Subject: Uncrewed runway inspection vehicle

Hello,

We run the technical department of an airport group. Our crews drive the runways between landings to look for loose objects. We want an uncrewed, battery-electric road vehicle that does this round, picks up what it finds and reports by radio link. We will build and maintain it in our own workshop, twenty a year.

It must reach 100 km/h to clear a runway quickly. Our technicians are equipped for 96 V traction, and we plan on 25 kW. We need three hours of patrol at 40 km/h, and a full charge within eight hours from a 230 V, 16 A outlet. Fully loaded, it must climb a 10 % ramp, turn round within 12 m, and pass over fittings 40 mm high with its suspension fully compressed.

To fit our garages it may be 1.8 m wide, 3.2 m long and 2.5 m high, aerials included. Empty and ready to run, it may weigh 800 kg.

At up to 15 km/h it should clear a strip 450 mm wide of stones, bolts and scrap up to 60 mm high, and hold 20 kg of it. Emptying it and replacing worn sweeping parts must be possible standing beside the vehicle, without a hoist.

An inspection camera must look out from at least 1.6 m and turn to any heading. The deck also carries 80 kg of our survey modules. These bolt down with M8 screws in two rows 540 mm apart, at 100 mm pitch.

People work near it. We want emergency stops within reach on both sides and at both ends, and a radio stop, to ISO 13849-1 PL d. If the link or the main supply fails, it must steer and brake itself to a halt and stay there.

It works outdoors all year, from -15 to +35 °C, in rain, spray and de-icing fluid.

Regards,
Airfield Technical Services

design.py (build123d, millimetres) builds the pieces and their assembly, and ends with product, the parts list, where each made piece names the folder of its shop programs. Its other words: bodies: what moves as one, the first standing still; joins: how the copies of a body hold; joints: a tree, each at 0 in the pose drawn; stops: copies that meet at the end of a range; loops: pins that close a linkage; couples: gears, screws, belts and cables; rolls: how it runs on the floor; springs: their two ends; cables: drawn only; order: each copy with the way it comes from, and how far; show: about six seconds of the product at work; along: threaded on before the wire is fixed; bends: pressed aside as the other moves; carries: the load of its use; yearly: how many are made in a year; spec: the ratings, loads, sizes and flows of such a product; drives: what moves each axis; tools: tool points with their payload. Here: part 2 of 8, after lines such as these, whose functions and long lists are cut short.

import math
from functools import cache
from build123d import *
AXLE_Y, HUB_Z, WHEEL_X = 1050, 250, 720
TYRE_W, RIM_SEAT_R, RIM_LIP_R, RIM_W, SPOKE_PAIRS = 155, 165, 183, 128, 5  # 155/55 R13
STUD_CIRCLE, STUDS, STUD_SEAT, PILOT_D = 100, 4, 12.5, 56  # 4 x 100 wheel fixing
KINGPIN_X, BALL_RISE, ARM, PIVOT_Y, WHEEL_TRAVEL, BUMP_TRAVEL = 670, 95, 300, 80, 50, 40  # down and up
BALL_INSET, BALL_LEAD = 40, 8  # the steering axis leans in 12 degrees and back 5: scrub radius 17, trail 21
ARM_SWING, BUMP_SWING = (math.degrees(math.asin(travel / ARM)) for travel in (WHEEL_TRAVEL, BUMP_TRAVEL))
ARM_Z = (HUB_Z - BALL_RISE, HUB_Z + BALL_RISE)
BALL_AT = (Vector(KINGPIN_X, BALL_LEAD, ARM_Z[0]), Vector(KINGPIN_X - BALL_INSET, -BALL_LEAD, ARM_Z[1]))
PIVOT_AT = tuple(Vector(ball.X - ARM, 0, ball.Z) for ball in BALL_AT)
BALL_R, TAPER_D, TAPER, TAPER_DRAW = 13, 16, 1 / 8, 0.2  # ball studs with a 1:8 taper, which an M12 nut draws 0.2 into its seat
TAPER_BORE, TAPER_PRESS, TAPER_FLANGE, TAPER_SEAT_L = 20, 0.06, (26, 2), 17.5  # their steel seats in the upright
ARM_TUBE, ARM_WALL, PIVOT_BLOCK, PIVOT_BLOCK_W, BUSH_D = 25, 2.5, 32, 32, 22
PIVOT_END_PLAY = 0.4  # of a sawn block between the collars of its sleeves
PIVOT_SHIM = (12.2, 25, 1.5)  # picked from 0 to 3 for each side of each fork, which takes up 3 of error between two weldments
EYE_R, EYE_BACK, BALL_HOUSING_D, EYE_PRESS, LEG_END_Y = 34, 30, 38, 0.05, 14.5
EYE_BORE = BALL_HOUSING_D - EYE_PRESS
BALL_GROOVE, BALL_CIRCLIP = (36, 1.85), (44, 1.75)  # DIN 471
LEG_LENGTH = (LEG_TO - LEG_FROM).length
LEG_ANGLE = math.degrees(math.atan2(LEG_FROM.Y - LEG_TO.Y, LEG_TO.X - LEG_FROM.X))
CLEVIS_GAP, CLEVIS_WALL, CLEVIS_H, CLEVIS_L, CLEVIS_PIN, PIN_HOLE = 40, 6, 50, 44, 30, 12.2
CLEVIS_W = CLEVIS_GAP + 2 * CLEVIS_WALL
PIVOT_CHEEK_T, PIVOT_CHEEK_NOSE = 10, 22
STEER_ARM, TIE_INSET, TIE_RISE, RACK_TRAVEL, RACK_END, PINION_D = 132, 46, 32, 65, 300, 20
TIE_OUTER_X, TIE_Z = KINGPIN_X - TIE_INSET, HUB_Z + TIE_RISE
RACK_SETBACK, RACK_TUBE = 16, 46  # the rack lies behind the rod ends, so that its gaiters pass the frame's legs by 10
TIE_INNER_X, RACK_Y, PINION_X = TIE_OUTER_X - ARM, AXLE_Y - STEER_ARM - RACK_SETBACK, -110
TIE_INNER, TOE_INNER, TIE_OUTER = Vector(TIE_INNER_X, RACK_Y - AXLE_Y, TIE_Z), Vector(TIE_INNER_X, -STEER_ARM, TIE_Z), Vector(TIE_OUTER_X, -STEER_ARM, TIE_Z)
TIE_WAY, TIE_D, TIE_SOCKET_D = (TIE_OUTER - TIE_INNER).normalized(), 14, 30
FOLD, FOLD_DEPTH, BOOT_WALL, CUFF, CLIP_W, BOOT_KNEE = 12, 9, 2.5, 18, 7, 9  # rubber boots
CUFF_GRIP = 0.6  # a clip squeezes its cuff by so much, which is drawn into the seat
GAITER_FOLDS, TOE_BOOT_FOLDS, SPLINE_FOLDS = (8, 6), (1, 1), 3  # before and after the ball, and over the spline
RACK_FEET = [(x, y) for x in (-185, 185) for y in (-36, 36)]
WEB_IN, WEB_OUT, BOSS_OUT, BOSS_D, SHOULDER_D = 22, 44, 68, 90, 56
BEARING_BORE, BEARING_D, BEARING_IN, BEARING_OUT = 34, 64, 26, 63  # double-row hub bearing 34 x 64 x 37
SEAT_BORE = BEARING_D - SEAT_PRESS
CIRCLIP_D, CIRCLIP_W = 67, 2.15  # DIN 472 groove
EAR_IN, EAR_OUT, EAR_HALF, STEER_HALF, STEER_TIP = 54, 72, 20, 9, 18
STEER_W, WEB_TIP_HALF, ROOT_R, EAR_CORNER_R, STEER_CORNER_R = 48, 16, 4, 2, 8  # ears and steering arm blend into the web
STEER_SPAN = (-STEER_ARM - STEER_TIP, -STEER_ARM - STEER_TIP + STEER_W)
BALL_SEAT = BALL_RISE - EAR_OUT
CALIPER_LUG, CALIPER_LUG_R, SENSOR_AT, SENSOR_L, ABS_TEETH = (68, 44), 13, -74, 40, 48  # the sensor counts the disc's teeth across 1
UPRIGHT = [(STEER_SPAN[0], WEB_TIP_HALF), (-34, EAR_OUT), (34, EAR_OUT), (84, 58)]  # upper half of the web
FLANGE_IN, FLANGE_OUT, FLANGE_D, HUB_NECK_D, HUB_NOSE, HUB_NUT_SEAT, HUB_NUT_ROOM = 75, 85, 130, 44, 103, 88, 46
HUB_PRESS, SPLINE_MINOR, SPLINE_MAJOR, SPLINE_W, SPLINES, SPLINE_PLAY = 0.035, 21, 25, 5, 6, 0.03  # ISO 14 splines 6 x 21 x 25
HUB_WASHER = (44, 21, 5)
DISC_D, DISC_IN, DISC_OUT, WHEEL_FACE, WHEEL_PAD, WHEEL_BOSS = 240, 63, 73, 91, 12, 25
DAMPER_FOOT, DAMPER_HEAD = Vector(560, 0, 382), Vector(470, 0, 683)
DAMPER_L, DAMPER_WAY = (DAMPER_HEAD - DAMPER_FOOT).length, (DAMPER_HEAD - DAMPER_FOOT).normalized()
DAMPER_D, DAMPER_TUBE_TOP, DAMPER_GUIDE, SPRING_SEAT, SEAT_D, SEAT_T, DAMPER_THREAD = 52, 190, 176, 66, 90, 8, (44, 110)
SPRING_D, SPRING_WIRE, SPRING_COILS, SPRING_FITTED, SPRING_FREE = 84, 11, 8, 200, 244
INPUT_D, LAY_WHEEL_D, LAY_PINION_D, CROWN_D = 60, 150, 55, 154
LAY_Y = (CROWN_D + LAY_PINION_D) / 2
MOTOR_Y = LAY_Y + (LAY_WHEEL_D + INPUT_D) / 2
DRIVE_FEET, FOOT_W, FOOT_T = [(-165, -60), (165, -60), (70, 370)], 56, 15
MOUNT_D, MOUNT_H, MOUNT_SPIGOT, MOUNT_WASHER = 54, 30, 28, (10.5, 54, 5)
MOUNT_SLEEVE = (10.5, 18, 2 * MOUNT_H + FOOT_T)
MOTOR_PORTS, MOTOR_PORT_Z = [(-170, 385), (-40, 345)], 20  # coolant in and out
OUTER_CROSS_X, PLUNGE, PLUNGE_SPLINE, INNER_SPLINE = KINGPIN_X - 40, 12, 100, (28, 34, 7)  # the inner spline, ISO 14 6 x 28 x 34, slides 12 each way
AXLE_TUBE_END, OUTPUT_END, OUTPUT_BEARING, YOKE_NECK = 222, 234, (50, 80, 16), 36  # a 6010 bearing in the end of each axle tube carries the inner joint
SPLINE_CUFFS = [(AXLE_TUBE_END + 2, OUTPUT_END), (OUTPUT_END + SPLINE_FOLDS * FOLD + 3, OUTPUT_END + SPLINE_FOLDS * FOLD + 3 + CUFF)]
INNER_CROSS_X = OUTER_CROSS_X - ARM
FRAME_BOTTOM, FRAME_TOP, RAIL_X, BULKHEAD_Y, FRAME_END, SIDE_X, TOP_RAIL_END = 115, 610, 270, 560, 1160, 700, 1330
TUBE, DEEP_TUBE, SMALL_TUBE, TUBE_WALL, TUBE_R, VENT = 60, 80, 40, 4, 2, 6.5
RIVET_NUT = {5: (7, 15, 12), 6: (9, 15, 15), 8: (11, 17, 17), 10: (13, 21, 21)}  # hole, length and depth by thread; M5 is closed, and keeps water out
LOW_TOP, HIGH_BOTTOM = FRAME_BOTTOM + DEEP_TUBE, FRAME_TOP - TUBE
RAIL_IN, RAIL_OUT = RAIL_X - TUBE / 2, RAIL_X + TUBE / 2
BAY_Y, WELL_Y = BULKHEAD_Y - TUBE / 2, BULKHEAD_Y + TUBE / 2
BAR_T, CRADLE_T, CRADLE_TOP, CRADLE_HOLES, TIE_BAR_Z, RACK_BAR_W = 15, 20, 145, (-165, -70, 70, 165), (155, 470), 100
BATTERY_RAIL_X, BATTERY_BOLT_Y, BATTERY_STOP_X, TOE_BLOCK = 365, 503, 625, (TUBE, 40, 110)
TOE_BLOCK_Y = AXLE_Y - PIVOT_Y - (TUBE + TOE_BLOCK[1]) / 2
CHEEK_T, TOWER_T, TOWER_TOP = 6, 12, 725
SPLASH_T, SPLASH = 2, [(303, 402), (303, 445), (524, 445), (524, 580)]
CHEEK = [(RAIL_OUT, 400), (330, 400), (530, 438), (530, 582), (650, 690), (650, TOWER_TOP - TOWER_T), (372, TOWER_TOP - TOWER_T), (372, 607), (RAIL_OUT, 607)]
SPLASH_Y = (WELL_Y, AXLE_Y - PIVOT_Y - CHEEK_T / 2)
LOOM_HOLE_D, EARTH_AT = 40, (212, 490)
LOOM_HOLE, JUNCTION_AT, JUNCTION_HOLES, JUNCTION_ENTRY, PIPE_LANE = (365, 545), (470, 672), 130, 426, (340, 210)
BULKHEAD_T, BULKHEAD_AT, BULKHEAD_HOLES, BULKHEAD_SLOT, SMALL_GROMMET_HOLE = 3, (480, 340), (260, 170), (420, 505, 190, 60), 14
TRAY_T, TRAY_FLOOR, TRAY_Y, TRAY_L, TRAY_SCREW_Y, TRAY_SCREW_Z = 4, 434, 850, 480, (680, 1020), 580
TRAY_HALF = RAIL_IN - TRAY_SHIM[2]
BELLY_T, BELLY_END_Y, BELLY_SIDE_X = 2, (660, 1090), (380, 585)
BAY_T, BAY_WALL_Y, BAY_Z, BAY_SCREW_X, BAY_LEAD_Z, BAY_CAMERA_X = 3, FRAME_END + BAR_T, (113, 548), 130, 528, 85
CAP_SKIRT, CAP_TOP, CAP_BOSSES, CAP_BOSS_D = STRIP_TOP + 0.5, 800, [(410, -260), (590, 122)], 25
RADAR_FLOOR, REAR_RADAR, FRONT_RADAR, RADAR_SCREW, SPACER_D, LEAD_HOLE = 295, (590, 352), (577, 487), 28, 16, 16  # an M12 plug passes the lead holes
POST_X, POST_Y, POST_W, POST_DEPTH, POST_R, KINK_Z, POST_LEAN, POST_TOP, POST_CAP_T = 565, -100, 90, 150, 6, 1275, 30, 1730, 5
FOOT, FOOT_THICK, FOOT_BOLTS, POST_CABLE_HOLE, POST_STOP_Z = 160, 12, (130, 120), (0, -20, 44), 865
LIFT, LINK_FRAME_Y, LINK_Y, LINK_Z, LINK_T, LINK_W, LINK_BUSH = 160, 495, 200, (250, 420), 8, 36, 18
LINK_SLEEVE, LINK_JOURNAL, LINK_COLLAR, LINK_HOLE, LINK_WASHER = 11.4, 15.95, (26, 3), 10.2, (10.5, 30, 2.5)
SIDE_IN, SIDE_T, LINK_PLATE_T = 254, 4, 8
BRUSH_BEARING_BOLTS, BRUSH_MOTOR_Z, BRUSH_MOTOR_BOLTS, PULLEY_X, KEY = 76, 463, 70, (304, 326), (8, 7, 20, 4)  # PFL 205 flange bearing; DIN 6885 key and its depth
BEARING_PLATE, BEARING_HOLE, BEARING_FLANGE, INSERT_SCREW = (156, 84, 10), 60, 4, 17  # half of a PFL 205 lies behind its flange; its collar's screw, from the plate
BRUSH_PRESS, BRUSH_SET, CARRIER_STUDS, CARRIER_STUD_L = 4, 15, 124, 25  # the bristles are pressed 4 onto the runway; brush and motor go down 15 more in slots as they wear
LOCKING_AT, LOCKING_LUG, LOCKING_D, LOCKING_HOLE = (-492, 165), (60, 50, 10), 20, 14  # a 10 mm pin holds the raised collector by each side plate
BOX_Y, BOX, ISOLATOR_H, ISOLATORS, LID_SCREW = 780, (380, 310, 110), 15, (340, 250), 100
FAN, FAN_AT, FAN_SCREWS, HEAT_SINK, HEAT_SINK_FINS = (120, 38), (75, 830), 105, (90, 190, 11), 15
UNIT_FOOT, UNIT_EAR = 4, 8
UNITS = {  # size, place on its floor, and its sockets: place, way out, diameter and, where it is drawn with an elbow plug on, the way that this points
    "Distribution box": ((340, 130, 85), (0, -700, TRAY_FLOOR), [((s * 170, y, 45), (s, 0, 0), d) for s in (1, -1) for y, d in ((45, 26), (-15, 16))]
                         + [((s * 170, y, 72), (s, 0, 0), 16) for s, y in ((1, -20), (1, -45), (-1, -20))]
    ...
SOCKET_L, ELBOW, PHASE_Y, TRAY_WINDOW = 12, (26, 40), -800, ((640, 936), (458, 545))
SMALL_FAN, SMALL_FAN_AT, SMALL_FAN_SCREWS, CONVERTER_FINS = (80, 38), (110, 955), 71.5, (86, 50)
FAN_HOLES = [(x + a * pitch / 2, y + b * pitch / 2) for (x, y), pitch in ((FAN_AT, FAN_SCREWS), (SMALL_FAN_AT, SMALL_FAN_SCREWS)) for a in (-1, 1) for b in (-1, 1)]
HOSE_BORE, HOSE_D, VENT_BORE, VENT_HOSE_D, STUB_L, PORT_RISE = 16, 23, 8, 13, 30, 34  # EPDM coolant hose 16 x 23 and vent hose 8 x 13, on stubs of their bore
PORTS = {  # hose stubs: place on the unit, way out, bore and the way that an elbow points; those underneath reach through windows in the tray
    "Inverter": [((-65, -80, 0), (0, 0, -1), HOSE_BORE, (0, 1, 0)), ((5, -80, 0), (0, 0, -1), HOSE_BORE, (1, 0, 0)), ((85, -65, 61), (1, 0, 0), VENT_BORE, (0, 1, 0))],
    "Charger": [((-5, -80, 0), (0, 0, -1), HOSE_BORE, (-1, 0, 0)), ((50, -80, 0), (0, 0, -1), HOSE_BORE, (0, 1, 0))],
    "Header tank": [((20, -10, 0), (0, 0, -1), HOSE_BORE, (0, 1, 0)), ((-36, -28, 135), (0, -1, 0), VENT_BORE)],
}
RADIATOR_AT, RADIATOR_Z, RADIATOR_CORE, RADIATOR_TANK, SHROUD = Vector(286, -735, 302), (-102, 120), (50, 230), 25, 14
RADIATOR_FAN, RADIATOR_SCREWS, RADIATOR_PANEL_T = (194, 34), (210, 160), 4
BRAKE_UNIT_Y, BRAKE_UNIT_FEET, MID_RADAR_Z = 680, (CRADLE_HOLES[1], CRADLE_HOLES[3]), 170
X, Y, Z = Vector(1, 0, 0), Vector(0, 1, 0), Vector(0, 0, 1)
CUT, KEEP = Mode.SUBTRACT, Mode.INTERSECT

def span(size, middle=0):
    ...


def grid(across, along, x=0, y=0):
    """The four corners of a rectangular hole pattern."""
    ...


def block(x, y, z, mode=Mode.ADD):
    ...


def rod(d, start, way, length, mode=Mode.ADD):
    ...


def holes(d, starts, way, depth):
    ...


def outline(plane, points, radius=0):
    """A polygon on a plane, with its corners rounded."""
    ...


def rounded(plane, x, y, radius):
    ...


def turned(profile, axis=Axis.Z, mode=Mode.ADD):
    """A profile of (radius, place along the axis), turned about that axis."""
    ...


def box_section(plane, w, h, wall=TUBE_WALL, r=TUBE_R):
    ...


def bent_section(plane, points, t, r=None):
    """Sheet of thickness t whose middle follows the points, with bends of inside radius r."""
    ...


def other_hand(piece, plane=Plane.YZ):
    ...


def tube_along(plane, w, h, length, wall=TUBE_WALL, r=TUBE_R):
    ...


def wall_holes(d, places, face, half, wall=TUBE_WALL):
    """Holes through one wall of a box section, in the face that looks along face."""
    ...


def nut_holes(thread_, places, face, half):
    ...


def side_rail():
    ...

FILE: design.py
def make_sill():
    with BuildPart() as part:
        side_rail()
        nut_holes(10, [(0, y, 0) for y in span(2 * BATTERY_BOLT_Y)], Z, SMALL_TUBE / 2)
    return part.part


def make_battery_rail():
    with BuildPart() as part:
        tube_along(Plane.XZ, SMALL_TUBE, SMALL_TUBE, 2 * BULKHEAD_Y + SMALL_TUBE)
        nut_holes(10, [(0, y, 0) for y in span(2 * BATTERY_BOLT_Y)], Z, SMALL_TUBE / 2)
    return part.part


def make_battery_slide():
    # It carries a pack's runner from the battery rail to the sill
    start, end = BATTERY_RAIL_X + SMALL_TUBE / 2, SIDE_X - SMALL_TUBE
    with BuildPart() as part:
        extrude(box_section(Plane.YZ.offset(start), SMALL_TUBE, SMALL_TUBE), end - start)
        nut_holes(10, [(BATTERY_STOP_X, 0, 0)], Z, SMALL_TUBE / 2)
    return part.part


def make_splash_guard():
    # It shuts the cable lanes and the tray's window off from the tyre; its notches pass a lead and drain it, and its slot passes the driver for a cap's screw
    half, floor = (SPLASH_Y[1] - SPLASH_Y[0]) / 2, Plane.XY.offset(SPLASH[1][1])
    with BuildPart() as part:
        extrude(bent_section(Plane.XZ, SPLASH, SPLASH_T), half, both=True)
        for y in (half, -half):
            extrude(rounded(floor, span(22, BULKHEAD_AT[0]), span(52, y), 8), SPLASH_T, both=True, mode=CUT)
        extrude(rounded(floor, span(14, CAP_BOSSES[0][0]), span(40), 5), SPLASH_T, both=True, mode=CUT)
    return part.part


def make_tie_bar():
    with BuildPart() as part:
        Box(2 * RAIL_OUT, BAR_T, DEEP_TUBE)
        radar_z = MID_RADAR_Z - TIE_BAR_Z[0]
        holes(6, [(x, BAR_T / 2, 0) for x in span(2 * BAY_SCREW_X)], -Y, BAR_T)
        holes(6, [(x, BAR_T / 2, EARTH_AT[1] - TIE_BAR_Z[1]) for x in span(2 * EARTH_AT[0])], -Y, BAR_T)
        holes(6.6, [(x, BAR_T / 2, radar_z) for x in span(2 * RADAR_SCREW)], -Y, BAR_T)
        holes(16, [(BAY_CAMERA_X, BAR_T / 2, radar_z)], -Y, BAR_T)
    return part.part


def make_cradle_bar():
    with BuildPart() as part:
        Box(2 * RAIL_IN, TUBE, CRADLE_T)
        holes(10, [(x, 0, CRADLE_T / 2) for x in CRADLE_HOLES], -Z, CRADLE_T)
    return part.part


def make_rack_bar():
    with BuildPart() as part:
        Box(2 * RAIL_IN, RACK_BAR_W, BAR_T)
        holes(10, [(x, y, BAR_T / 2) for x, y in RACK_FEET], -Z, BAR_T)
    return part.part


def make_toe_block():
    # as wide as the rail, and welded up both sides to the leg behind it
    w, l, h = TOE_BLOCK
    with BuildPart() as part:
        block(span(l), span(w), (0, h))
        holes(14, [(AXLE_Y + TOE_INNER.Y - TOE_BLOCK_Y, w / 2, TIE_Z - LOW_TOP)], -Y, w)  # tapped through, so that it serves either hand
    return part.part


def make_pivot_cheek():
    # As high as the rail, so that the lower wishbone pulls on the rail's top and bottom walls; the four of a corner are welded on one jig bar
    x, _, z = PIVOT_AT[0]
    nose = PIVOT_CHEEK_NOSE
    with BuildPart() as part:
        plate([(RAIL_OUT, FRAME_BOTTOM), (x + nose / 2, z - nose), (x + nose, z - nose / 2), (x + nose, z + nose / 2), (x + nose / 2, z + nose), (RAIL_OUT, LOW_TOP)], PIVOT_CHEEK_T)
        plate_holes(PIN_HOLE, [(x, z)], PIVOT_CHEEK_T)
    return part.part


def make_clevis():
    with BuildPart() as part:
        block(span(CLEVIS_L), span(CLEVIS_W), (0, CLEVIS_H))
        block(span(CLEVIS_L), span(CLEVIS_GAP), (CLEVIS_WALL, CLEVIS_H), CUT)
        holes(PIN_HOLE, [(0, CLEVIS_W / 2, CLEVIS_PIN)], -Y, CLEVIS_W)
    return part.part


def plate(points, t, radius=0):
    """A flat piece in x and z, with its thickness shared about y = 0, so that it serves either hand."""
    extrude(outline(Plane.XZ, points, radius), t / 2, both=True)


def square_plate(x, z, t, radius=0):
    plate([(x[0], z[0]), (x[1], z[0]), (x[1], z[1]), (x[0], z[1])], t, radius)


def plate_holes(d, places, t):
    holes(d, [(x, t / 2, z) for x, z in places], -Y, t)


def window(x, z, radius):
    extrude(rounded(Plane.XZ, x, z, radius), 20, both=True, mode=CUT)


def plate_slot(width, start, end):
    with BuildSketch(Plane.XZ) as sketch:
        SlotCenterPoint((Vector(start) + Vector(end)) / 2, end, width)
    extrude(sketch.sketch, 20, both=True, mode=CUT)


def make_tower_cheek():
    with BuildPart() as part:
        plate(CHEEK, CHEEK_T)
        plate_holes(LOOM_HOLE_D, [LOOM_HOLE], CHEEK_T)
        plate_holes(30, [(DAMPER_HEAD.X, DAMPER_HEAD.Z)], CHEEK_T)  # way in for the damper's bolt
        plate_holes(14, [(JUNCTION_ENTRY, JUNCTION_AT[1])], CHEEK_T)
        plate_holes(5, [(x, JUNCTION_AT[1]) for x in span(JUNCTION_HOLES, JUNCTION_AT[0])], CHEEK_T)
    return part.part


def make_tower_plate():
    with BuildPart() as part:
        square_plate((CHEEK[-3][0], CHEEK[-4][0] + 5), (POST_Y - FOOT / 2 - 10, PIVOT_Y + 20), TOWER_T, 6)
        plate_holes(10, grid(*FOOT_BOLTS, POST_X, POST_Y), TOWER_T)
        plate_holes(POST_CABLE_HOLE[2], [(POST_X, POST_Y + POST_CABLE_HOLE[1])], TOWER_T)
    return part.part


def make_bulkhead():
    with BuildPart() as part:
        square_plate((RAIL_OUT, SIDE_X - TUBE), (LOW_TOP, HIGH_BOTTOM), BULKHEAD_T)
        x, z, w, h = BULKHEAD_SLOT
        window(span(w, x), span(h, z), 20)
        plate_holes(SMALL_GROMMET_HOLE, [PIPE_LANE], BULKHEAD_T)
        plate_holes(RIVET_NUT[5][0], grid(*BULKHEAD_HOLES, *BULKHEAD_AT), BULKHEAD_T)
    return part.part


def make_radiator_panel():
    # It shuts the side of the motor bay round the fan, so that warm air is not drawn back, and is cut away round the toe block
    front, back, step, top = -WELL_Y, PIVOT_Y + TUBE / 2 - AXLE_Y, (TOE_BLOCK[1] / 2 + 8 - TOE_BLOCK_Y, LOW_TOP + TOE_BLOCK[2] + 8), SPLASH[1][1] - 5
    with BuildPart() as part:
        plate([(front, LOW_TOP), (step[0], LOW_TOP), step, (back, step[1]), (back, top), (front, top)], RADIATOR_PANEL_T)
        plate_holes(RADIATOR_FAN[0] + 2, [(RADIATOR_AT.Y, RADIATOR_AT.Z)], RADIATOR_PANEL_T)
        plate_holes(6.6, grid(*RADIATOR_SCREWS, RADIATOR_AT.Y, RADIATOR_AT.Z), RADIATOR_PANEL_T)
    return part.part


def make_link_plate():
    with BuildPart() as part:
        square_plate((LINK_FRAME_Y - 28, BAY_Y), (LINK_Z[0] - 30, LINK_Z[1] + 30), LINK_PLATE_T)
        plate_holes(LINK_HOLE, [(LINK_FRAME_Y, z) for z in LINK_Z], LINK_PLATE_T)
    return part.part


def make_locking_lug():
    l, h, t = LOCKING_LUG
    with BuildPart() as part:
        square_plate((-BAY_Y, l - BAY_Y), span(h, LOCKING_AT[1]), t)
        plate_holes(LOCKING_D, [LOCKING_AT], t)
    return part.part


def make_end_belly_plate():
    with BuildPart() as part:
        square_plate(span(2 * RAIL_OUT), (WELL_Y + 2, FRAME_END), BELLY_T, 8)
        plate_holes(6.6, [(x, y) for x in span(2 * RAIL_X) for y in BELLY_END_Y], BELLY_T)
        for k in range(-3, 4):  # drains
            window(span(12, 50 * k), span(120, (WELL_Y + FRAME_END) / 2), 5)
    return part.part


def make_side_belly_plate():
    with BuildPart() as part:
        square_plate((BELLY_SIDE_X[0] - 30, BELLY_SIDE_X[1] + 30), span(2 * WELL_Y - 10), BELLY_T, 8)
        plate_holes(6.6, [(x, y) for x in BELLY_SIDE_X for y in span(2 * BULKHEAD_Y)], BELLY_T)
    return part.part


def unit_screws(name):
    (w, _, _), (x, y, z), _ = UNITS[name]
    return [(a, y, z) for a in span(w + 2 * UNIT_EAR, x)]


def tray(end):
    side, floor = TRAY_HALF - TRAY_T / 2, TRAY_FLOOR - TRAY_T / 2
    extrude(bent_section(Plane.XZ, [(-side, FRAME_TOP - 10), (-side, floor), (side, floor), (side, FRAME_TOP - 10)], TRAY_T, 5), TRAY_L / 2, both=True)
    extrude(rounded(Plane.YZ, [end * (y - TRAY_Y) for y in TRAY_WINDOW[0]], TRAY_WINDOW[1], 12), RAIL_IN, both=True, mode=CUT)
    with BuildSketch(Plane.YZ) as slots:
        with Locations(*[(y - TRAY_Y, TRAY_SCREW_Z) for y in TRAY_SCREW_Y]):
            SlotOverall(12, 8)
    extrude(slots.sketch, RAIL_IN, both=True, mode=CUT)


def make_rear_tray():
    with BuildPart() as part:
        tray(-1)
        for name, ports in PORTS.items():
            for port in (port for port in ports if port[2] == HOSE_BORE):
                root, tip = (tuple(Vector(UNITS[name][1]) + point + Y * TRAY_Y)[:2] for point in (port[0], port_tip(*port) - Vector(port[3]) * 8))
                with BuildSketch(Plane.XY.offset(TRAY_FLOOR)):
                    SlotCenterPoint((Vector(root) + tip) / 2, tip, 2 * HOSE_BORE)
                extrude(amount=-TRAY_T, mode=CUT)
        holes(RIVET_NUT[5][0], [(x, y + TRAY_Y, z) for name in REAR_UNITS for x, y, z in unit_screws(name)], -Z, TRAY_T)
        extrude(rounded(Plane.XY.offset(TRAY_FLOOR), (-198, -40), span(36, PHASE_Y + TRAY_Y), 12), -TRAY_T, mode=CUT)
    return part.part


def make_front_tray():
    with BuildPart() as part:
        tray(1)
        for (w, _), (x, y) in ((FAN, FAN_AT), (SMALL_FAN, SMALL_FAN_AT)):
            holes(w - 6, [(x, y - TRAY_Y, TRAY_FLOOR)], -Z, TRAY_T)
        holes(4.5, [(x, y - TRAY_Y, TRAY_FLOOR) for x, y in FAN_HOLES], -Z, TRAY_T)
        holes(RIVET_NUT[5][0], [(x, y - TRAY_Y, z) for name in ("Converter", "Backup battery") for x, y, z in unit_screws(name)], -Z, TRAY_T)
        holes(RIVET_NUT[6][0], [(x, y, TRAY_FLOOR) for x, y in grid(*ISOLATORS, 0, BOX_Y - TRAY_Y)], -Z, TRAY_T)
    return part.part


# ---------------------------------------------------------------- suspension, hubs and wheels
def make_wishbone_leg():
    with BuildPart() as part:
        tube_along(Plane.YZ, ARM_TUBE, ARM_TUBE, LEG_LENGTH + 40, ARM_WALL, ARM_WALL)
        for s in (1, -1):
            lean = math.radians(LEG_ANGLE)
            split(bisect_by=Plane((s * LEG_LENGTH / 2, 0, 0), z_dir=Vector(math.cos(lean), 0, math.sin(lean)) * -s))
        wall_holes(3.5, [(0, 0, 0)], -Z, ARM_TUBE / 2, ARM_WALL)
    return part.part


def make_pivot_block():
    with BuildPart() as part:
        extrude(rounded(Plane.XZ, span(PIVOT_BLOCK), span(PIVOT_BLOCK), 2), PIVOT_BLOCK_W / 2, both=True)
        plate_holes(BUSH_D, [(0, 0)], PIVOT_BLOCK_W)
    return part.part


def make_ball_eye():
    # The bore is off the wishbone's middle, forward in the lower one and back in the upper, which gives the caster
    with BuildPart() as part:
        with BuildSketch():
            with Locations((0, -BALL_LEAD)):
                Circle(EYE_R)
            with Locations((-EYE_BACK / 2, -BALL_LEAD)):
                Rectangle(EYE_BACK, 2 * EYE_R)
            split(bisect_by=Plane.YZ.offset(-EYE_BACK))
        extrude(amount=ARM_TUBE / 2, both=True)
        Cylinder(EYE_BORE / 2, ARM_TUBE, mode=CUT)
        chamfer(part.edges().filter_by(lambda e: e.geom_type == GeomType.CIRCLE and e.radius == EYE_BORE / 2), 0.5)
    return part.part


def lug(width, rise):
    plate([(-width / 2, -rise), (width / 2, -rise), (width / 2, 6), (8, 16), (-8, 16), (-width / 2, 6)], CLEVIS_WALL)
    plate_holes(PIN_HOLE, [(0, 0)], CLEVIS_WALL)


def make_damper_lug():
    with BuildPart() as part:
        lug(CLEVIS_L, DAMPER_FOOT.Z - ARM_Z[1] - ARM_TUBE / 2)
    return part.part


def make_bush_shell():
    with BuildPart() as part:
        Cylinder(BUSH_D / 2 + 0.02, PIVOT_BLOCK_W)
        Cylinder(8.53, PIVOT_BLOCK_W, mode=CUT)
    return part.part


def make_bush_sleeve():
    # Two meet in each bush; their thrust collars are chamfered, and lead the wishbone into its fork
    with BuildPart() as part:
        end, lip = CLEVIS_GAP / 2 - PIVOT_SHIM[2], (PIVOT_BLOCK_W + PIVOT_END_PLAY) / 2
        turned([(6.05, 0), (8, 0), (8.5, 0.5), (8.5, lip), (14, lip), (14, end - 1), (13, end), (6.05, end)])
    return part.part


def make_ball_housing():
    # Its flange is on the stud's side, so that the wheel's load seats it; a circlip holds it the other way
    with BuildPart() as part:
        r, half = BALL_HOUSING_D / 2, ARM_TUBE / 2
        groove = [(r, -half - BALL_GROOVE[1]), (BALL_GROOVE[0] / 2, -half - BALL_GROOVE[1]), (BALL_GROOVE[0] / 2, -half), (r, -half)]
        turned([(0, -half - 5), (r - 1, -half - 5), (r, -half - 4), *groove, (r, half), (r + 3, half), (r + 3, half + 2), (17, half + 2), (10.5, 6), (0, 6)])
        Sphere(BALL_R + 0.04, mode=CUT)
    return part.part


def make_ball_circlip():
    d, t = BALL_CIRCLIP
    with BuildPart() as part:
        ring(BALL_GROOVE[0], d, 0, t)
        block((0, d), span(5), (0, t), CUT)
    return part.part


def taper_radius(depth):
    """At this depth under the face of the upright."""
    return (TAPER_D - TAPER * (depth + TAPER_FLANGE[1])) / 2


def make_ball_stud():
    # The taper locks in its seat; a key in its tip holds it until then
    with BuildPart() as part:
        Sphere(BALL_R)
        r, mouth, end, tip = TAPER_D / 2, BALL_SEAT - TAPER_FLANGE[1], BALL_SEAT + 16, BALL_SEAT + 35
        turned([(0, 0), (r - 0.5, 0), (r - 0.5, mouth - 5), *[(taper_radius(z - BALL_SEAT - TAPER_DRAW), z) for z in (mouth, end)], (6, end), (6, tip - 1), (5, tip), (0, tip)])
        hex_socket(5, tip, 5)
    return part.part


def make_taper_seat():
    (d, t), r, end = TAPER_FLANGE, (TAPER_BORE + TAPER_PRESS) / 2, TAPER_SEAT_L
    with BuildPart() as part:
        turned([(taper_radius(-t), -t), (d / 2, -t), (d / 2, 0), (r, 0), (r, end - 1), (r - 1, end), (taper_radius(end), end)])
    return part.part


def upright_web():
    with BuildSketch() as web:
        Polygon(*[(x, -y) for x, y in UPRIGHT], *UPRIGHT[::-1], align=None)
        fillet(web.vertices(), 4)
    return web.sketch


def upright_ears(hand):
    """Each ball's place along x, the side of y that its ear is on, and its place along z."""
    return [(ball.Y, hand * s, ball.X - KINGPIN_X) for ball, s in zip(BALL_AT, (-1, 1))]


@cache
def make_upright_a():
    # z is outboard from the lower ball and y is up
    with BuildPart() as part:
        extrude(Pos(0, 0, WEB_IN) * upright_web(), WEB_OUT - WEB_IN)
        rod(BOSS_D, (0, 0, WEB_OUT), Z, BOSS_OUT - WEB_OUT)
        for x, s, z in upright_ears(1):
            block(span(2 * EAR_HALF, x), (s * EAR_IN, s * EAR_OUT), (z - EAR_HALF, WEB_IN))
            holes(TAPER_BORE, [(x, s * EAR_IN, z)], Y * s, EAR_OUT - EAR_IN)
        block(STEER_SPAN, span(2 * STEER_HALF), (-TIE_INSET - STEER_TIP, WEB_IN))
        fillet(part.edges(Select.LAST).filter_by(Axis.Z).group_by(Axis.X)[-1], STEER_CORNER_R)
        fillet([edge for edge in part.edges().filter_by(Axis.Z) if edge.center().Z < WEB_IN and math.isclose(abs(edge.center().Y), EAR_IN)], EAR_CORNER_R)
        fillet(part.edges().filter_by_position(Axis.Z, WEB_IN - 1, WEB_IN + 1).filter_by(Edge.is_interior), ROOT_R)
        r, groove = SEAT_BORE / 2, BEARING_OUT + CIRCLIP_W
        turned([(0, WEB_IN), (SHOULDER_D / 2, WEB_IN), (SHOULDER_D / 2, BEARING_IN), (r, BEARING_IN), (r, BEARING_OUT), (CIRCLIP_D / 2, BEARING_OUT), (CIRCLIP_D / 2, groove),
                (r, groove), (r, BOSS_OUT - 1), (r + 1, BOSS_OUT), (0, BOSS_OUT)], mode=CUT)
        holes(11, [(CALIPER_LUG[0], s * CALIPER_LUG[1], WEB_OUT) for s in (1, -1)], -Z, WEB_OUT - WEB_IN)
        holes(8, [(SENSOR_AT, 0, WEB_OUT)], -Z, WEB_OUT - WEB_IN)
        holes(TAPER_BORE, [(-STEER_ARM, STEER_HALF, -TIE_INSET)], -Y, 2 * STEER_HALF)
    return part.part


def make_upright_b():
    return other_hand(make_upright_a(), Plane.XZ)


def ring(bore, d, start, end):
    turned([(bore / 2, start), (d / 2, start), (d / 2, end), (bore / 2, end)])


def make_bearing_outer_ring():
    with BuildPart() as part:
        ring(49.1, BEARING_D, BEARING_IN, BEARING_OUT)
    return part.part


def make_bearing_inner_ring():
    with BuildPart() as part:
        ring(BEARING_BORE, 49, BEARING_IN, BEARING_OUT)
    return part.part


def make_circlip():
    with BuildPart() as part:
        ring(57, CIRCLIP_D, BEARING_OUT, BEARING_OUT + 2)
        block((0, 40), span(14), (BEARING_OUT, BEARING_OUT + 2), CUT)
    return part.part


def spline_outline(play=0, size=(SPLINE_MINOR, SPLINE_MAJOR, SPLINE_W)):
    """Corners of a straight-sided spline, ISO 14."""
    half, corners = size[2] / 2 + play, []
    root, tip = (math.sqrt((d / 2 + play) ** 2 - half**2) for d in size[:2])
    for k in range(SPLINES):
        for x, y in ((root, -half), (tip, -half), (tip, half), (root, half)):
            corners.append(tuple(Vector(x, y).rotate(Axis.Z, 360 * k / SPLINES))[:2])
    return corners


def hub_profile():
    r = (BEARING_BORE + HUB_PRESS) / 2
    return [(r - 1, BEARING_IN + 1), (r, BEARING_IN + 2), (r, BEARING_OUT), (HUB_NECK_D / 2, BEARING_OUT), (HUB_NECK_D / 2, FLANGE_IN), (FLANGE_D / 2, FLANGE_IN),
            (FLANGE_D / 2, FLANGE_OUT), (PILOT_D / 2, FLANGE_OUT), (PILOT_D / 2, HUB_NOSE - 1), (PILOT_D / 2 - 1, HUB_NOSE)]


def stud_places():
    return [tuple((X * STUD_CIRCLE / 2).rotate(Axis.Z, 45 + 360 * k / STUDS))[:2] for k in range(STUDS)]


def make_hub():
    with BuildPart() as part:
        turned([(SPLINE_MINOR / 2 - 0.25, BEARING_IN + 1), *hub_profile(), (HUB_NUT_ROOM / 2, HUB_NOSE), (HUB_NUT_ROOM / 2, HUB_NUT_SEAT), (SPLINE_MINOR / 2 - 0.25, HUB_NUT_SEAT)])
        extrude(outline(Plane.XY, spline_outline(SPLINE_PLAY)), HUB_NOSE, mode=CUT)
        holes(STUD_SEAT, [(x, y, FLANGE_OUT) for x, y in stud_places()], -Z, FLANGE_OUT - FLANGE_IN)
    return part.part


def make_hub_washer():
    with BuildPart() as part:
        ring(HUB_WASHER[1], HUB_WASHER[0], 0, HUB_WASHER[2])
    return part.part


def make_wheel_stud():
    with BuildPart() as part:
        r = STUD_SEAT / 2 + 0.02
        turned([(0, -4), (9, -4), (9, 0), (r, 0), (r, 9), (6, 10), (6, 40), (5, 41), (0, 41)])
    return part.part


def make_brake_disc():
    with BuildPart() as part:
        turned([(PILOT_D / 2 + 0.1, FLANGE_OUT), (67, FLANGE_OUT), (67, DISC_IN), (DISC_D / 2, DISC_IN), (DISC_D / 2, DISC_OUT), (73, DISC_OUT), (73, WHEEL_FACE), (PILOT_D / 2 + 0.1, WHEEL_FACE)])
        holes(13, [(x, y, WHEEL_FACE) for x, y in stud_places()], -Z, WHEEL_FACE - FLANGE_OUT)
        with BuildSketch(Plane.XY.offset(DISC_IN)):
            with PolarLocations(-SENSOR_AT, ABS_TEETH):
                Rectangle(10, 5)
        extrude(amount=3, mode=CUT)
    return part.part


def make_caliper():
    with BuildPart() as part:
        section = [(82, WEB_OUT), (136, WEB_OUT), (143, WEB_OUT + 8), (143, 87), (136, 95), (82, 95), (82, DISC_OUT + 0.3), (DISC_D / 2 + 3, DISC_OUT + 0.3), (DISC_D / 2 + 3, DISC_IN - 0.3), (82, DISC_IN - 0.3)]
        revolve(outline(Plane.XZ.rotated((0, 0, -30)), section), Axis.Z, 60)
        rod(44, (108, 0, WEB_OUT), -Z, 22)
        for s in (1, -1):
            rod(2 * CALIPER_LUG_R, (CALIPER_LUG[0], s * CALIPER_LUG[1], WEB_OUT), Z, 17)
        holes(10, [(CALIPER_LUG[0], s * CALIPER_LUG[1], WEB_OUT) for s in (1, -1)], Z, 17)
    return part.part


def make_speed_sensor():
    with BuildPart() as part:
        rod(8, (0, 0, 0), -Z, SENSOR_L)
        with BuildSketch():
            RegularPolygon(6.5, 6, major_radius=False)
        extrude(amount=10)
    return part.part


def make_rim():
    half, face = RIM_W / 2, KINGPIN_X + WHEEL_FACE - WHEEL_X
    barrel = RIM_SEAT_R - 7
    with BuildPart() as part:
        turned([(68, face + 8), (barrel + 2, half - 16), (barrel + 2, half + 3), (110, half + 5), (68, face + WHEEL_BOSS)])
        with BuildSketch():
            with PolarLocations(0, SPOKE_PAIRS, 90):
                for s in (1, -1):
                    spoke = [(60, s * 3), (165, s * 17), (165, s * 31), (60, s * 24)]
                    Polygon(*spoke[::s], align=None)
        extrude(amount=RIM_W, mode=KEEP)
        turned([(barrel, -half - 6), (RIM_LIP_R, -half - 6), (RIM_LIP_R, -half), (RIM_SEAT_R, -half), (RIM_SEAT_R, half), (RIM_LIP_R, half), (RIM_LIP_R, half + 7), (RIM_SEAT_R + 8, half + 7), (barrel, half)])
        turned([(PILOT_D / 2 + 0.05, face), (74, face), (74, face + WHEEL_BOSS), (33, face + WHEEL_BOSS), (31, face + 35), (0, face + 36), (0, face + 32), (PILOT_D / 2 + 0.05, face + 32)])
        holes(30, [(x, y, face + WHEEL_PAD) for x, y in stud_places()], Z, WHEEL_BOSS)
        holes(13, [(x, y, face) for x, y in stud_places()], Z, WHEEL_PAD)
    return part.part

def make_tyre():
    half, bead, r = TYRE_W / 2, RIM_W / 2, HUB_Z
    with BuildPart() as part:
        with BuildSketch(Plane.XZ):
            with BuildLine():
                Polyline((RIM_LIP_R + 1, bead), (RIM_SEAT_R, bead), (RIM_SEAT_R, bead - 10), (r - 22, bead - 2), (r - 12, bead - 14), (r - 12, 0), (r, 0), (r, half - 24))
                ThreePointArc((r, half - 24), (r - 6, half - 9), (r - 20, half - 2))
                ThreePointArc((r - 20, half - 2), (r - 40, half), (RIM_LIP_R + 1, bead + 8))
                Line((RIM_LIP_R + 1, bead + 8), (RIM_LIP_R + 1, bead))
            make_face()
            with Locations((r, 14), (r, 40)):  # tread grooves
                Rectangle(12, 7, mode=CUT)
            mirror(about=Plane.XZ)
        revolve(axis=Axis.Z)
    return part.part


def damper_length(swing):
    pivot = PIVOT_AT[1]
    return (DAMPER_HEAD - pivot - (DAMPER_FOOT - pivot).rotate(Axis.Y, -swing)).length


BUMP, REBOUND = DAMPER_L - damper_length(BUMP_SWING), damper_length(-ARM_SWING) - DAMPER_L


def eye(at, d, width=CLEVIS_GAP - 0.4):
    rod(d, (0, -width / 2, at), Y, width)
    holes(12.1, [(0, -width / 2, at)], Y, width)


def make_damper_body():
    r = DAMPER_D / 2
    with BuildPart() as part:
        turned([(0, 10), (12, 10), (12, 28), (r, DAMPER_THREAD[0]), (r, DAMPER_TUBE_TOP), (7.03, DAMPER_TUBE_TOP), (7.03, DAMPER_GUIDE), (16, DAMPER_GUIDE), (16, 50), (0, 50)])
        eye(0, 30)
    return part.part


def make_damper_rod():
    piston, seat = DAMPER_GUIDE - REBOUND, SPRING_SEAT + SPRING_FITTED
    with BuildPart() as part:
        turned([(0, piston - 15), (15.96, piston - 15), (15.96, piston), (7, piston), (7, DAMPER_TUBE_TOP + BUMP), (15, DAMPER_TUBE_TOP + BUMP), (19, seat - 8), (30, seat - 8), (30, seat),
                (SEAT_D / 2, seat), (SEAT_D / 2, seat + 5), (22, seat + 14), (11, seat + 18), (11, DAMPER_L - 10), (0, DAMPER_L - 10)])
        eye(DAMPER_L, 30)
    return part.part


def make_spring():
    with BuildPart() as part:
        ring(SPRING_D - 2 * SPRING_WIRE, SPRING_D, 0, SPRING_FITTED)
    return part.part


def make_spring_seat():
    with BuildPart() as part:
        ring(DAMPER_D, SEAT_D, -SEAT_T, 0)
        ring(DAMPER_D, 60, 0, SEAT_T)
    return part.part


def make_lock_ring():
    with BuildPart() as part:
        ring(DAMPER_D, 68, -SEAT_T, 0)
    return part.part


# ---------------------------------------------------------------- steering, all
def make_tie_rod_socket():
    seat = RACK_END - TIE_INNER_X
    with BuildPart() as part:
        turned([(0, seat - 18), (7, seat - 18), (7, seat), (15, seat), (15, 5), (13, 7), (11, 7), (6, 2), (0, 2)])
        Sphere(10.04, mode=CUT)
    return part.part


def make_tie_rod():
    with BuildPart() as part:
        Sphere(10)
        turned([(0, 0), (4.5, 0), (4.5, 14), (7, 22), (7, ARM - 75), (6, ARM - 74), (6, ARM - 25), (0, ARM - 25)])
    return part.part


def folds(root, start, count):
    return [(root + FOLD_DEPTH * (k % 2), start + k * FOLD / 2) for k in range(2 * count + 1)]


def cuff(bore, start, end, wall=BOOT_WALL):
    return [(bore / 2 + wall, start), (bore / 2 + wall, end)]


def gaiter_seat(before, _):
    """Where the large cuff lies, from the ball."""
    end = BOOT_KNEE - before * FOLD - 2
    return end - CUFF, end


def make_ear_clip(seat_d):
    d = seat_d + 2 * BOOT_WALL
    with BuildPart() as part:
        ring(d, d + 1.2, *span(CLIP_W))
        block((d / 2, d / 2 + 4), span(8), span(CLIP_W))
    return part.part


def make_gaiter(seat_d, way, before, after):
    """About the inner ball of a tie rod: so many folds from the seat to the ball, and so many along the rod."""
    # The small end's clip is drawn as part of it. It is drawn at rest; in use that end travels with the rod, and the folds open and shut
    rod_axis, knee, root, wide = Axis((0, 0, 0), (way.Y, 0, way.X)), BOOT_KNEE, TIE_SOCKET_D / 2 + 1.5, TIE_SOCKET_D / 2 + 4.5
    seat, first, second = gaiter_seat(before, after), knee - before * FOLD, knee + 5
    nose = second + after * FOLD + 8
    (a, b), tip = span(CLIP_W, nose + CUFF / 2), nose + CUFF
    small_end = [*cuff(TIE_D, nose, a), *cuff(TIE_D, a, b, BOOT_WALL + 1), *cuff(TIE_D, b, tip)]
    with BuildPart() as part:
        turned([(0, seat[0]), *cuff(seat_d, *seat), *folds(root + BOOT_WALL, first, before)[1:-1], (wide + 4, knee + 3), (0, knee + 3)])
        turned([(0, knee + 1.5), (wide + BOOT_WALL, knee + 1.5), *folds(wide + BOOT_WALL, second, after), *small_end, (0, tip)], rod_axis)
        turned([(0, seat[0]), *cuff(seat_d, *seat, -CUFF_GRIP), *folds(root, first, before)[1:-1], (wide + 2, knee), (0, knee)], mode=CUT)
        turned([(0, knee - 4), (wide, knee - 4), *folds(wide, second, after), *cuff(TIE_D, nose - 1, tip, 0), (0, tip)], rod_axis, CUT)
    return part.part


def make_rod_end():
    with BuildPart() as part:
        turned([(0, -17), (12, -17), (18, -11), (18, 11), (15, 11), (10.5, 6), (0, 6)])
        rod(19, (-15, 0, 0), -X, 35)
        Sphere(BALL_R + 0.04, mode=CUT)
        holes(12, [(-50, 0, 0)], X, 30)
    return part.part


PINION_Z = 12 + PINION_D / 2
PINION_AXIS = Axis((PINION_X, 0, PINION_Z), -Y)


def make_rack_housing():
    end, foot = RACK_END - RACK_TRAVEL, LOW_TOP - TIE_Z
    with BuildPart() as part:
        r, (inner, outer) = RACK_TUBE / 2, span(CLIP_W, end - CUFF / 2)
        seat = [(r, inner), (r - 1, inner + 1), (r - 1, outer - 1), (r, outer), (r, end - 1), (r - 1, end), (0, end)]  # a gaiter's clip presses its cuff into the groove
        turned([*[(a, -x) for a, x in seat[::-1]], *seat], Axis.X)
        rod(44, (PINION_X, 24, PINION_Z), -Y, 69)
        rod(76, (PINION_X, -37, PINION_Z), -Y, 8)  # motor flange
        for x in {x for x, _ in RACK_FEET}:
            block(span(36, x), span(RACK_BAR_W), (foot, foot + 12))
            block(span(36, x), span(36), (foot, 0))
        holes(24.06, [(-end, 0, 0)], X, 2 * end)
        holes(PINION_D - 0.1, [(PINION_X, 16, PINION_Z)], -Y, 61)
        holes(11, [(x, y, foot) for x, y in RACK_FEET], Z, 12)
    return part.part


def make_rack_bar_rod():
    with BuildPart() as part:
        rod(24, (-RACK_END, 0, 0), X, 2 * RACK_END)
        for s in (1, -1):
            holes(14, [(s * RACK_END, 0, 0)], X * -s, 22)
    return part.part


def make_steering_pinion():
    with BuildPart() as part:
        turned([(0, -15.9), (PINION_D / 2 - 0.08, -15.9), (PINION_D / 2 - 0.08, 45.1), (28, 45.1), (28, 85), (0, 85)], PINION_AXIS)
    return part.part


def make_steering_motor():
    with BuildPart() as part:
        turned([(28.05, 45), (38, 45), (38, 100), (42, 100), (42, 225), (34, 235), (0, 235), (0, 222), (6.03, 222), (6.03, 205), (20.5, 205), (20.5, 110), (6.03, 110), (6.03, 85.1), (28.05, 85.1)], PINION_AXIS)
        rod(18, (PINION_X - 38, -200, PINION_Z), -X, 16)  # socket
    return part.part


def make_steering_rotor():
    with BuildPart() as part:
        turned([(0, 85.5), (6, 85.5), (6, 110.1), (20, 110.1), (20, 204.9), (6, 204.9), (6, 221), (0, 221)], PINION_AXIS)
    return part.part


def make_brake_unit():
    a, b = BRAKE_UNIT_FEET
    with BuildPart() as part:
        block((a - 16, b + 16), span(TUBE), (0, 10))
        extrude(rounded(Plane.XZ, (a + 22, b - 22), (10, 105), 14), 40, both=True)
        rod(70, (a + 65, 40, 55), Y, 70)  # motor
        rod(40, (b - 60, 40, 55), Y, 50)  # tandem master cylinder
        block(span(42, b - 60), (88, 130), (4, 74))  # ABS modulator, with a port for each wheel
        rod(40, (b - 60, 130, 30), Y, 36)  # its pump
        extrude(rounded(Plane.XY.offset(74), span(50, b - 60), (50, 115), 10), 50)  # reservoir
        rod(34, (b - 60, 82, 124), Z, 10)
        rod(18, (a + 65, 0, 105), Z, SOCKET_L)
        holes(11, [(x, 0, 10) for x in BRAKE_UNIT_FEET], -Z, 10)
    return part.part


# ---------------------------------------------------------------- drive unit and shafts, about the middle of the rear axle, all
LAY_AXIS, MOTOR_AXIS = Axis((0, LAY_Y, 0), X), Axis((0, MOTOR_Y, 0), X)
CASE_X, OUTPUT_STEP, MOTOR_END, CROWN_X, INPUT_X = (20, 120), 116, -215, (30, 60), (75, 100)
OUTPUT_SEAT = span(OUTPUT_BEARING[2], AXLE_TUBE_END - 13)


def make_reducer_case():
    foot = CRADLE_TOP + MOUNT_H - HUB_Z
    with BuildPart() as part:
        with BuildSketch(Plane.YZ.offset(CASE_X[0])):
            with Locations((MOTOR_Y / 2, 0)):
                SlotCenterToCenter(MOTOR_Y, 186)
        extrude(amount=CASE_X[1] - CASE_X[0])
        tube = [(31, AXLE_TUBE_END - 28), (46, AXLE_TUBE_END - 24), (46, AXLE_TUBE_END), (0, AXLE_TUBE_END)]
        turned([*[(r, -x) for r, x in tube[::-1]], (31, -135), (36, -80), (60, -56), (60, CASE_X[0]), (36, CASE_X[1]), (31, 135), *tube], Axis.X)
        block(span(2 * DRIVE_FEET[1][0] + FOOT_W), span(FOOT_W, DRIVE_FEET[0][1]), (foot, foot + FOOT_T))
        block(span(FOOT_W, DRIVE_FEET[2][0]), (MOTOR_Y, DRIVE_FEET[2][1] + FOOT_W / 2), (foot, foot + FOOT_T))
        block((-50, -30), (DRIVE_FEET[0][1], 0), (foot, 0))
        with BuildSketch(Plane.YZ.offset(CASE_X[0] + 7)):
            with Locations((MOTOR_Y / 2, 0)):
                SlotCenterToCenter(MOTOR_Y, 166)
        extrude(amount=CASE_X[1] - CASE_X[0] - 14, mode=CUT)
        holes(100.1, [(-45.1, 0, 0)], X, 75)
        holes(40.06, [(-OUTPUT_END, 0, 0)], X, 2 * OUTPUT_END)
        for s in (1, -1):
            holes(OUTPUT_BEARING[0] + 0.5, [(s * (OUTPUT_STEP - 0.5), 0, 0)], X * s, OUTPUT_END - OUTPUT_STEP)
            holes(OUTPUT_BEARING[1], [(s * OUTPUT_SEAT[0], 0, 0)], X * s, OUTPUT_BEARING[2])
        holes(25.06, [(CASE_X[0] + 2, LAY_Y, 0)], X, CASE_X[1] - CASE_X[0] - 4)
        holes(28.06, [(CASE_X[0], MOTOR_Y, 0)], X, CASE_X[1] - CASE_X[0] - 2)
        holes(MOUNT_SPIGOT, [(x, y, foot) for x, y in DRIVE_FEET], Z, FOOT_T)
    return part.part


def make_differential():
    with BuildPart() as part:
        r = CROWN_D / 2 - 0.2
        turned([(20.03, -45), (50, -45), (50, CROWN_X[0]), (r, CROWN_X[0]), (r, CROWN_X[1]), (20.03, CROWN_X[1]), (20.03, 28), (38, 28), (38, -28), (20.03, -28)], Axis.X)
    return part.part


def make_reducer_output():
    r = OUTPUT_BEARING[0] / 2
    with BuildPart() as part:
        turned([(0, 2), (37, 2), (37, 27.9), (20, 27.9), (20, OUTPUT_STEP), (r, OUTPUT_STEP), (r, OUTPUT_END - 1), (r - 1, OUTPUT_END), (0, OUTPUT_END)])
        extrude(outline(Plane.XY.offset(OUTPUT_END), spline_outline(0.02, INNER_SPLINE)), -PLUNGE_SPLINE - PLUNGE, mode=CUT)
    return part.part


def make_output_bearing():
    with BuildPart() as part:
        ring(OUTPUT_BEARING[0] + 0.06, OUTPUT_BEARING[1], *OUTPUT_SEAT)
    return part.part


def make_layshaft():
    with BuildPart() as part:
        small, large = LAY_PINION_D / 2 - 0.2, LAY_WHEEL_D / 2 - 0.2
        turned([(0, CASE_X[0] + 2.1), (12.5, CASE_X[0] + 2.1), (12.5, CROWN_X[0]), (small, CROWN_X[0]), (small, CROWN_X[1]), (16, CROWN_X[1]), (16, INPUT_X[0]), (large, INPUT_X[0]), (large, INPUT_X[1]),
                (12.5, INPUT_X[1]), (12.5, CASE_X[1] - 2.1), (0, CASE_X[1] - 2.1)], LAY_AXIS)
    return part.part


def make_traction_rotor():
    with BuildPart() as part:
        r = INPUT_D / 2 - 0.2
        turned([(0, MOTOR_END + 6), (14, MOTOR_END + 6), (14, -165), (52, -165), (52, -25), (14, -25), (14, INPUT_X[0]), (r, INPUT_X[0]), (r, INPUT_X[1]), (14, INPUT_X[1]), (14, CASE_X[1] - 2.1), (0, CASE_X[1] - 2.1)], MOTOR_AXIS)
    return part.part


def make_traction_stator():
    with BuildPart() as part:
        turned([(53, -165), (58, -165), (60, -185), (78, -185), (80, -165), (86, -165), (86, -25), (80, -25), (78, -5), (60, -5), (58, -25), (53, -25)], MOTOR_AXIS)
    return part.part


def make_resolver():
    with BuildPart() as part:
        turned([(14.5, MOTOR_END + 6), (30, MOTOR_END + 6), (30, MOTOR_END + 16), (14.5, MOTOR_END + 16)], MOTOR_AXIS)
    return part.part


def make_motor_housing():
    with BuildPart() as part:
        turned([(0, MOTOR_END), (40, MOTOR_END), (44, -200), (98, -200), (98, CASE_X[0]), (14.03, CASE_X[0]), (14.03, 4), (86, 4), (86, -190), (14.03, -190), (14.03, MOTOR_END + 16), (30, MOTOR_END + 16),
                (30, MOTOR_END + 6), (14.5, MOTOR_END + 6), (14.5, MOTOR_END + 5.9), (0, MOTOR_END + 5.9)], MOTOR_AXIS)
        block((-196, -40), span(50, PHASE_Y + AXLE_Y), (88, 125))  # terminal box
        for x, y in MOTOR_PORTS:
            hose_port((x, MOTOR_Y + 88, MOTOR_PORT_Z), Y, HOSE_BORE, X, y - MOTOR_Y - 88)
    return part.part


def make_drive_mount():
    # One of a pair, as the bolt has squeezed it from 33 to 30
    r, bore, spigot = MOUNT_D / 2, MOUNT_SLEEVE[1] / 2, MOUNT_SPIGOT / 2
    with BuildPart() as part:
        turned([(bore, -7), (spigot - 1, -7), (spigot, -6), (spigot, 0), (r, 0), (r, MOUNT_H - 2), (r - 2, MOUNT_H), (bore, MOUNT_H)])
    return part.part


def fork(centre, way, across):
    """The yoke of a universal joint: its root lies along way from the centre, and its eyes along across."""
    with BuildSketch(Plane(Z * centre, x_dir=way, z_dir=across)) as sketch:
        Circle(15)
        with Locations((18, 0)):
            Rectangle(36, 30)
        Circle(8.02, mode=CUT)
    extrude(sketch.sketch, 30, both=True)
    with Locations(Plane(Z * centre, x_dir=way, z_dir=across)):
        Box(52, 32, 40, mode=CUT)


def make_inner_yoke():
    with BuildPart() as part:
        fork(INNER_CROSS_X, -Z, X)
        rod(YOKE_NECK, (0, 0, OUTPUT_END + PLUNGE), Z, INNER_CROSS_X - 30 - OUTPUT_END - PLUNGE)
        extrude(outline(Plane.XY.offset(OUTPUT_END + PLUNGE), spline_outline(0, INNER_SPLINE)), -PLUNGE_SPLINE - PLUNGE)
    return part.part


def make_spline_boot():
    # It turns with the shaft and keeps the spline's grease in
    large, small = SPLINE_CUFFS
    inside, outside = ([*cuff(OUTPUT_BEARING[0], *large, wall), *folds(YOKE_NECK / 2 + 3 + wall, OUTPUT_END, SPLINE_FOLDS)[1:], *cuff(YOKE_NECK, *small, wall)] for wall in (-CUFF_GRIP, BOOT_WALL))
    with BuildPart() as part:
        turned([*outside, *inside[::-1]])
    return part.part


def make_shaft_cross():
    with BuildPart() as part:
        for way in (X, Y):
            rod(16, way * -30, way, 60)
            rod(21, way * -19.9, way, 39.8)
        Sphere(14)
    return part.part


def make_drive_shaft():
    with BuildPart() as part:
        fork(INNER_CROSS_X, Z, Y)
        fork(OUTER_CROSS_X, -Z, Y)
        rod(28, (0, 0, INNER_CROSS_X + 30), Z, ARM - 60)
    return part.part


def make_outer_yoke():
    seat = KINGPIN_X + BEARING_IN
    with BuildPart() as part:
        fork(OUTER_CROSS_X, Z, X)
        turned([(0, OUTER_CROSS_X + 30), (14, OUTER_CROSS_X + 30), (14, seat - 12), (22, seat - 8), (22, seat), (10, seat), (10, seat + 90), (0, seat + 90)])
        extrude(outline(Plane.XY.offset(seat), spline_outline()), HUB_NUT_SEAT - BEARING_IN - 6)
    return part.part


# ---------------------------------------------------------------- collector, all
def make_bearing_plate():
    # It sets the brush's height: two nuts clamp it to the side plate, and it slides down on their studs
    w, h, t = BEARING_PLATE
    with BuildPart() as part:
        square_plate(span(w), span(h), t, 16)
        plate_holes(BEARING_HOLE, [(0, 0)], t)
        plate_holes(8, [(y, 0) for y in span(BRUSH_BEARING_BOLTS)], t)
        for y in span(CARRIER_STUDS):
            plate_slot(11, (y, 0), (y, BRUSH_SET))
    return part.part


def make_carrier_stud():
    with BuildPart() as part:
        turned([(0, 0), (5, 0), (5, CARRIER_STUD_L - 1), (4, CARRIER_STUD_L), (0, CARRIER_STUD_L)])
    return part.part
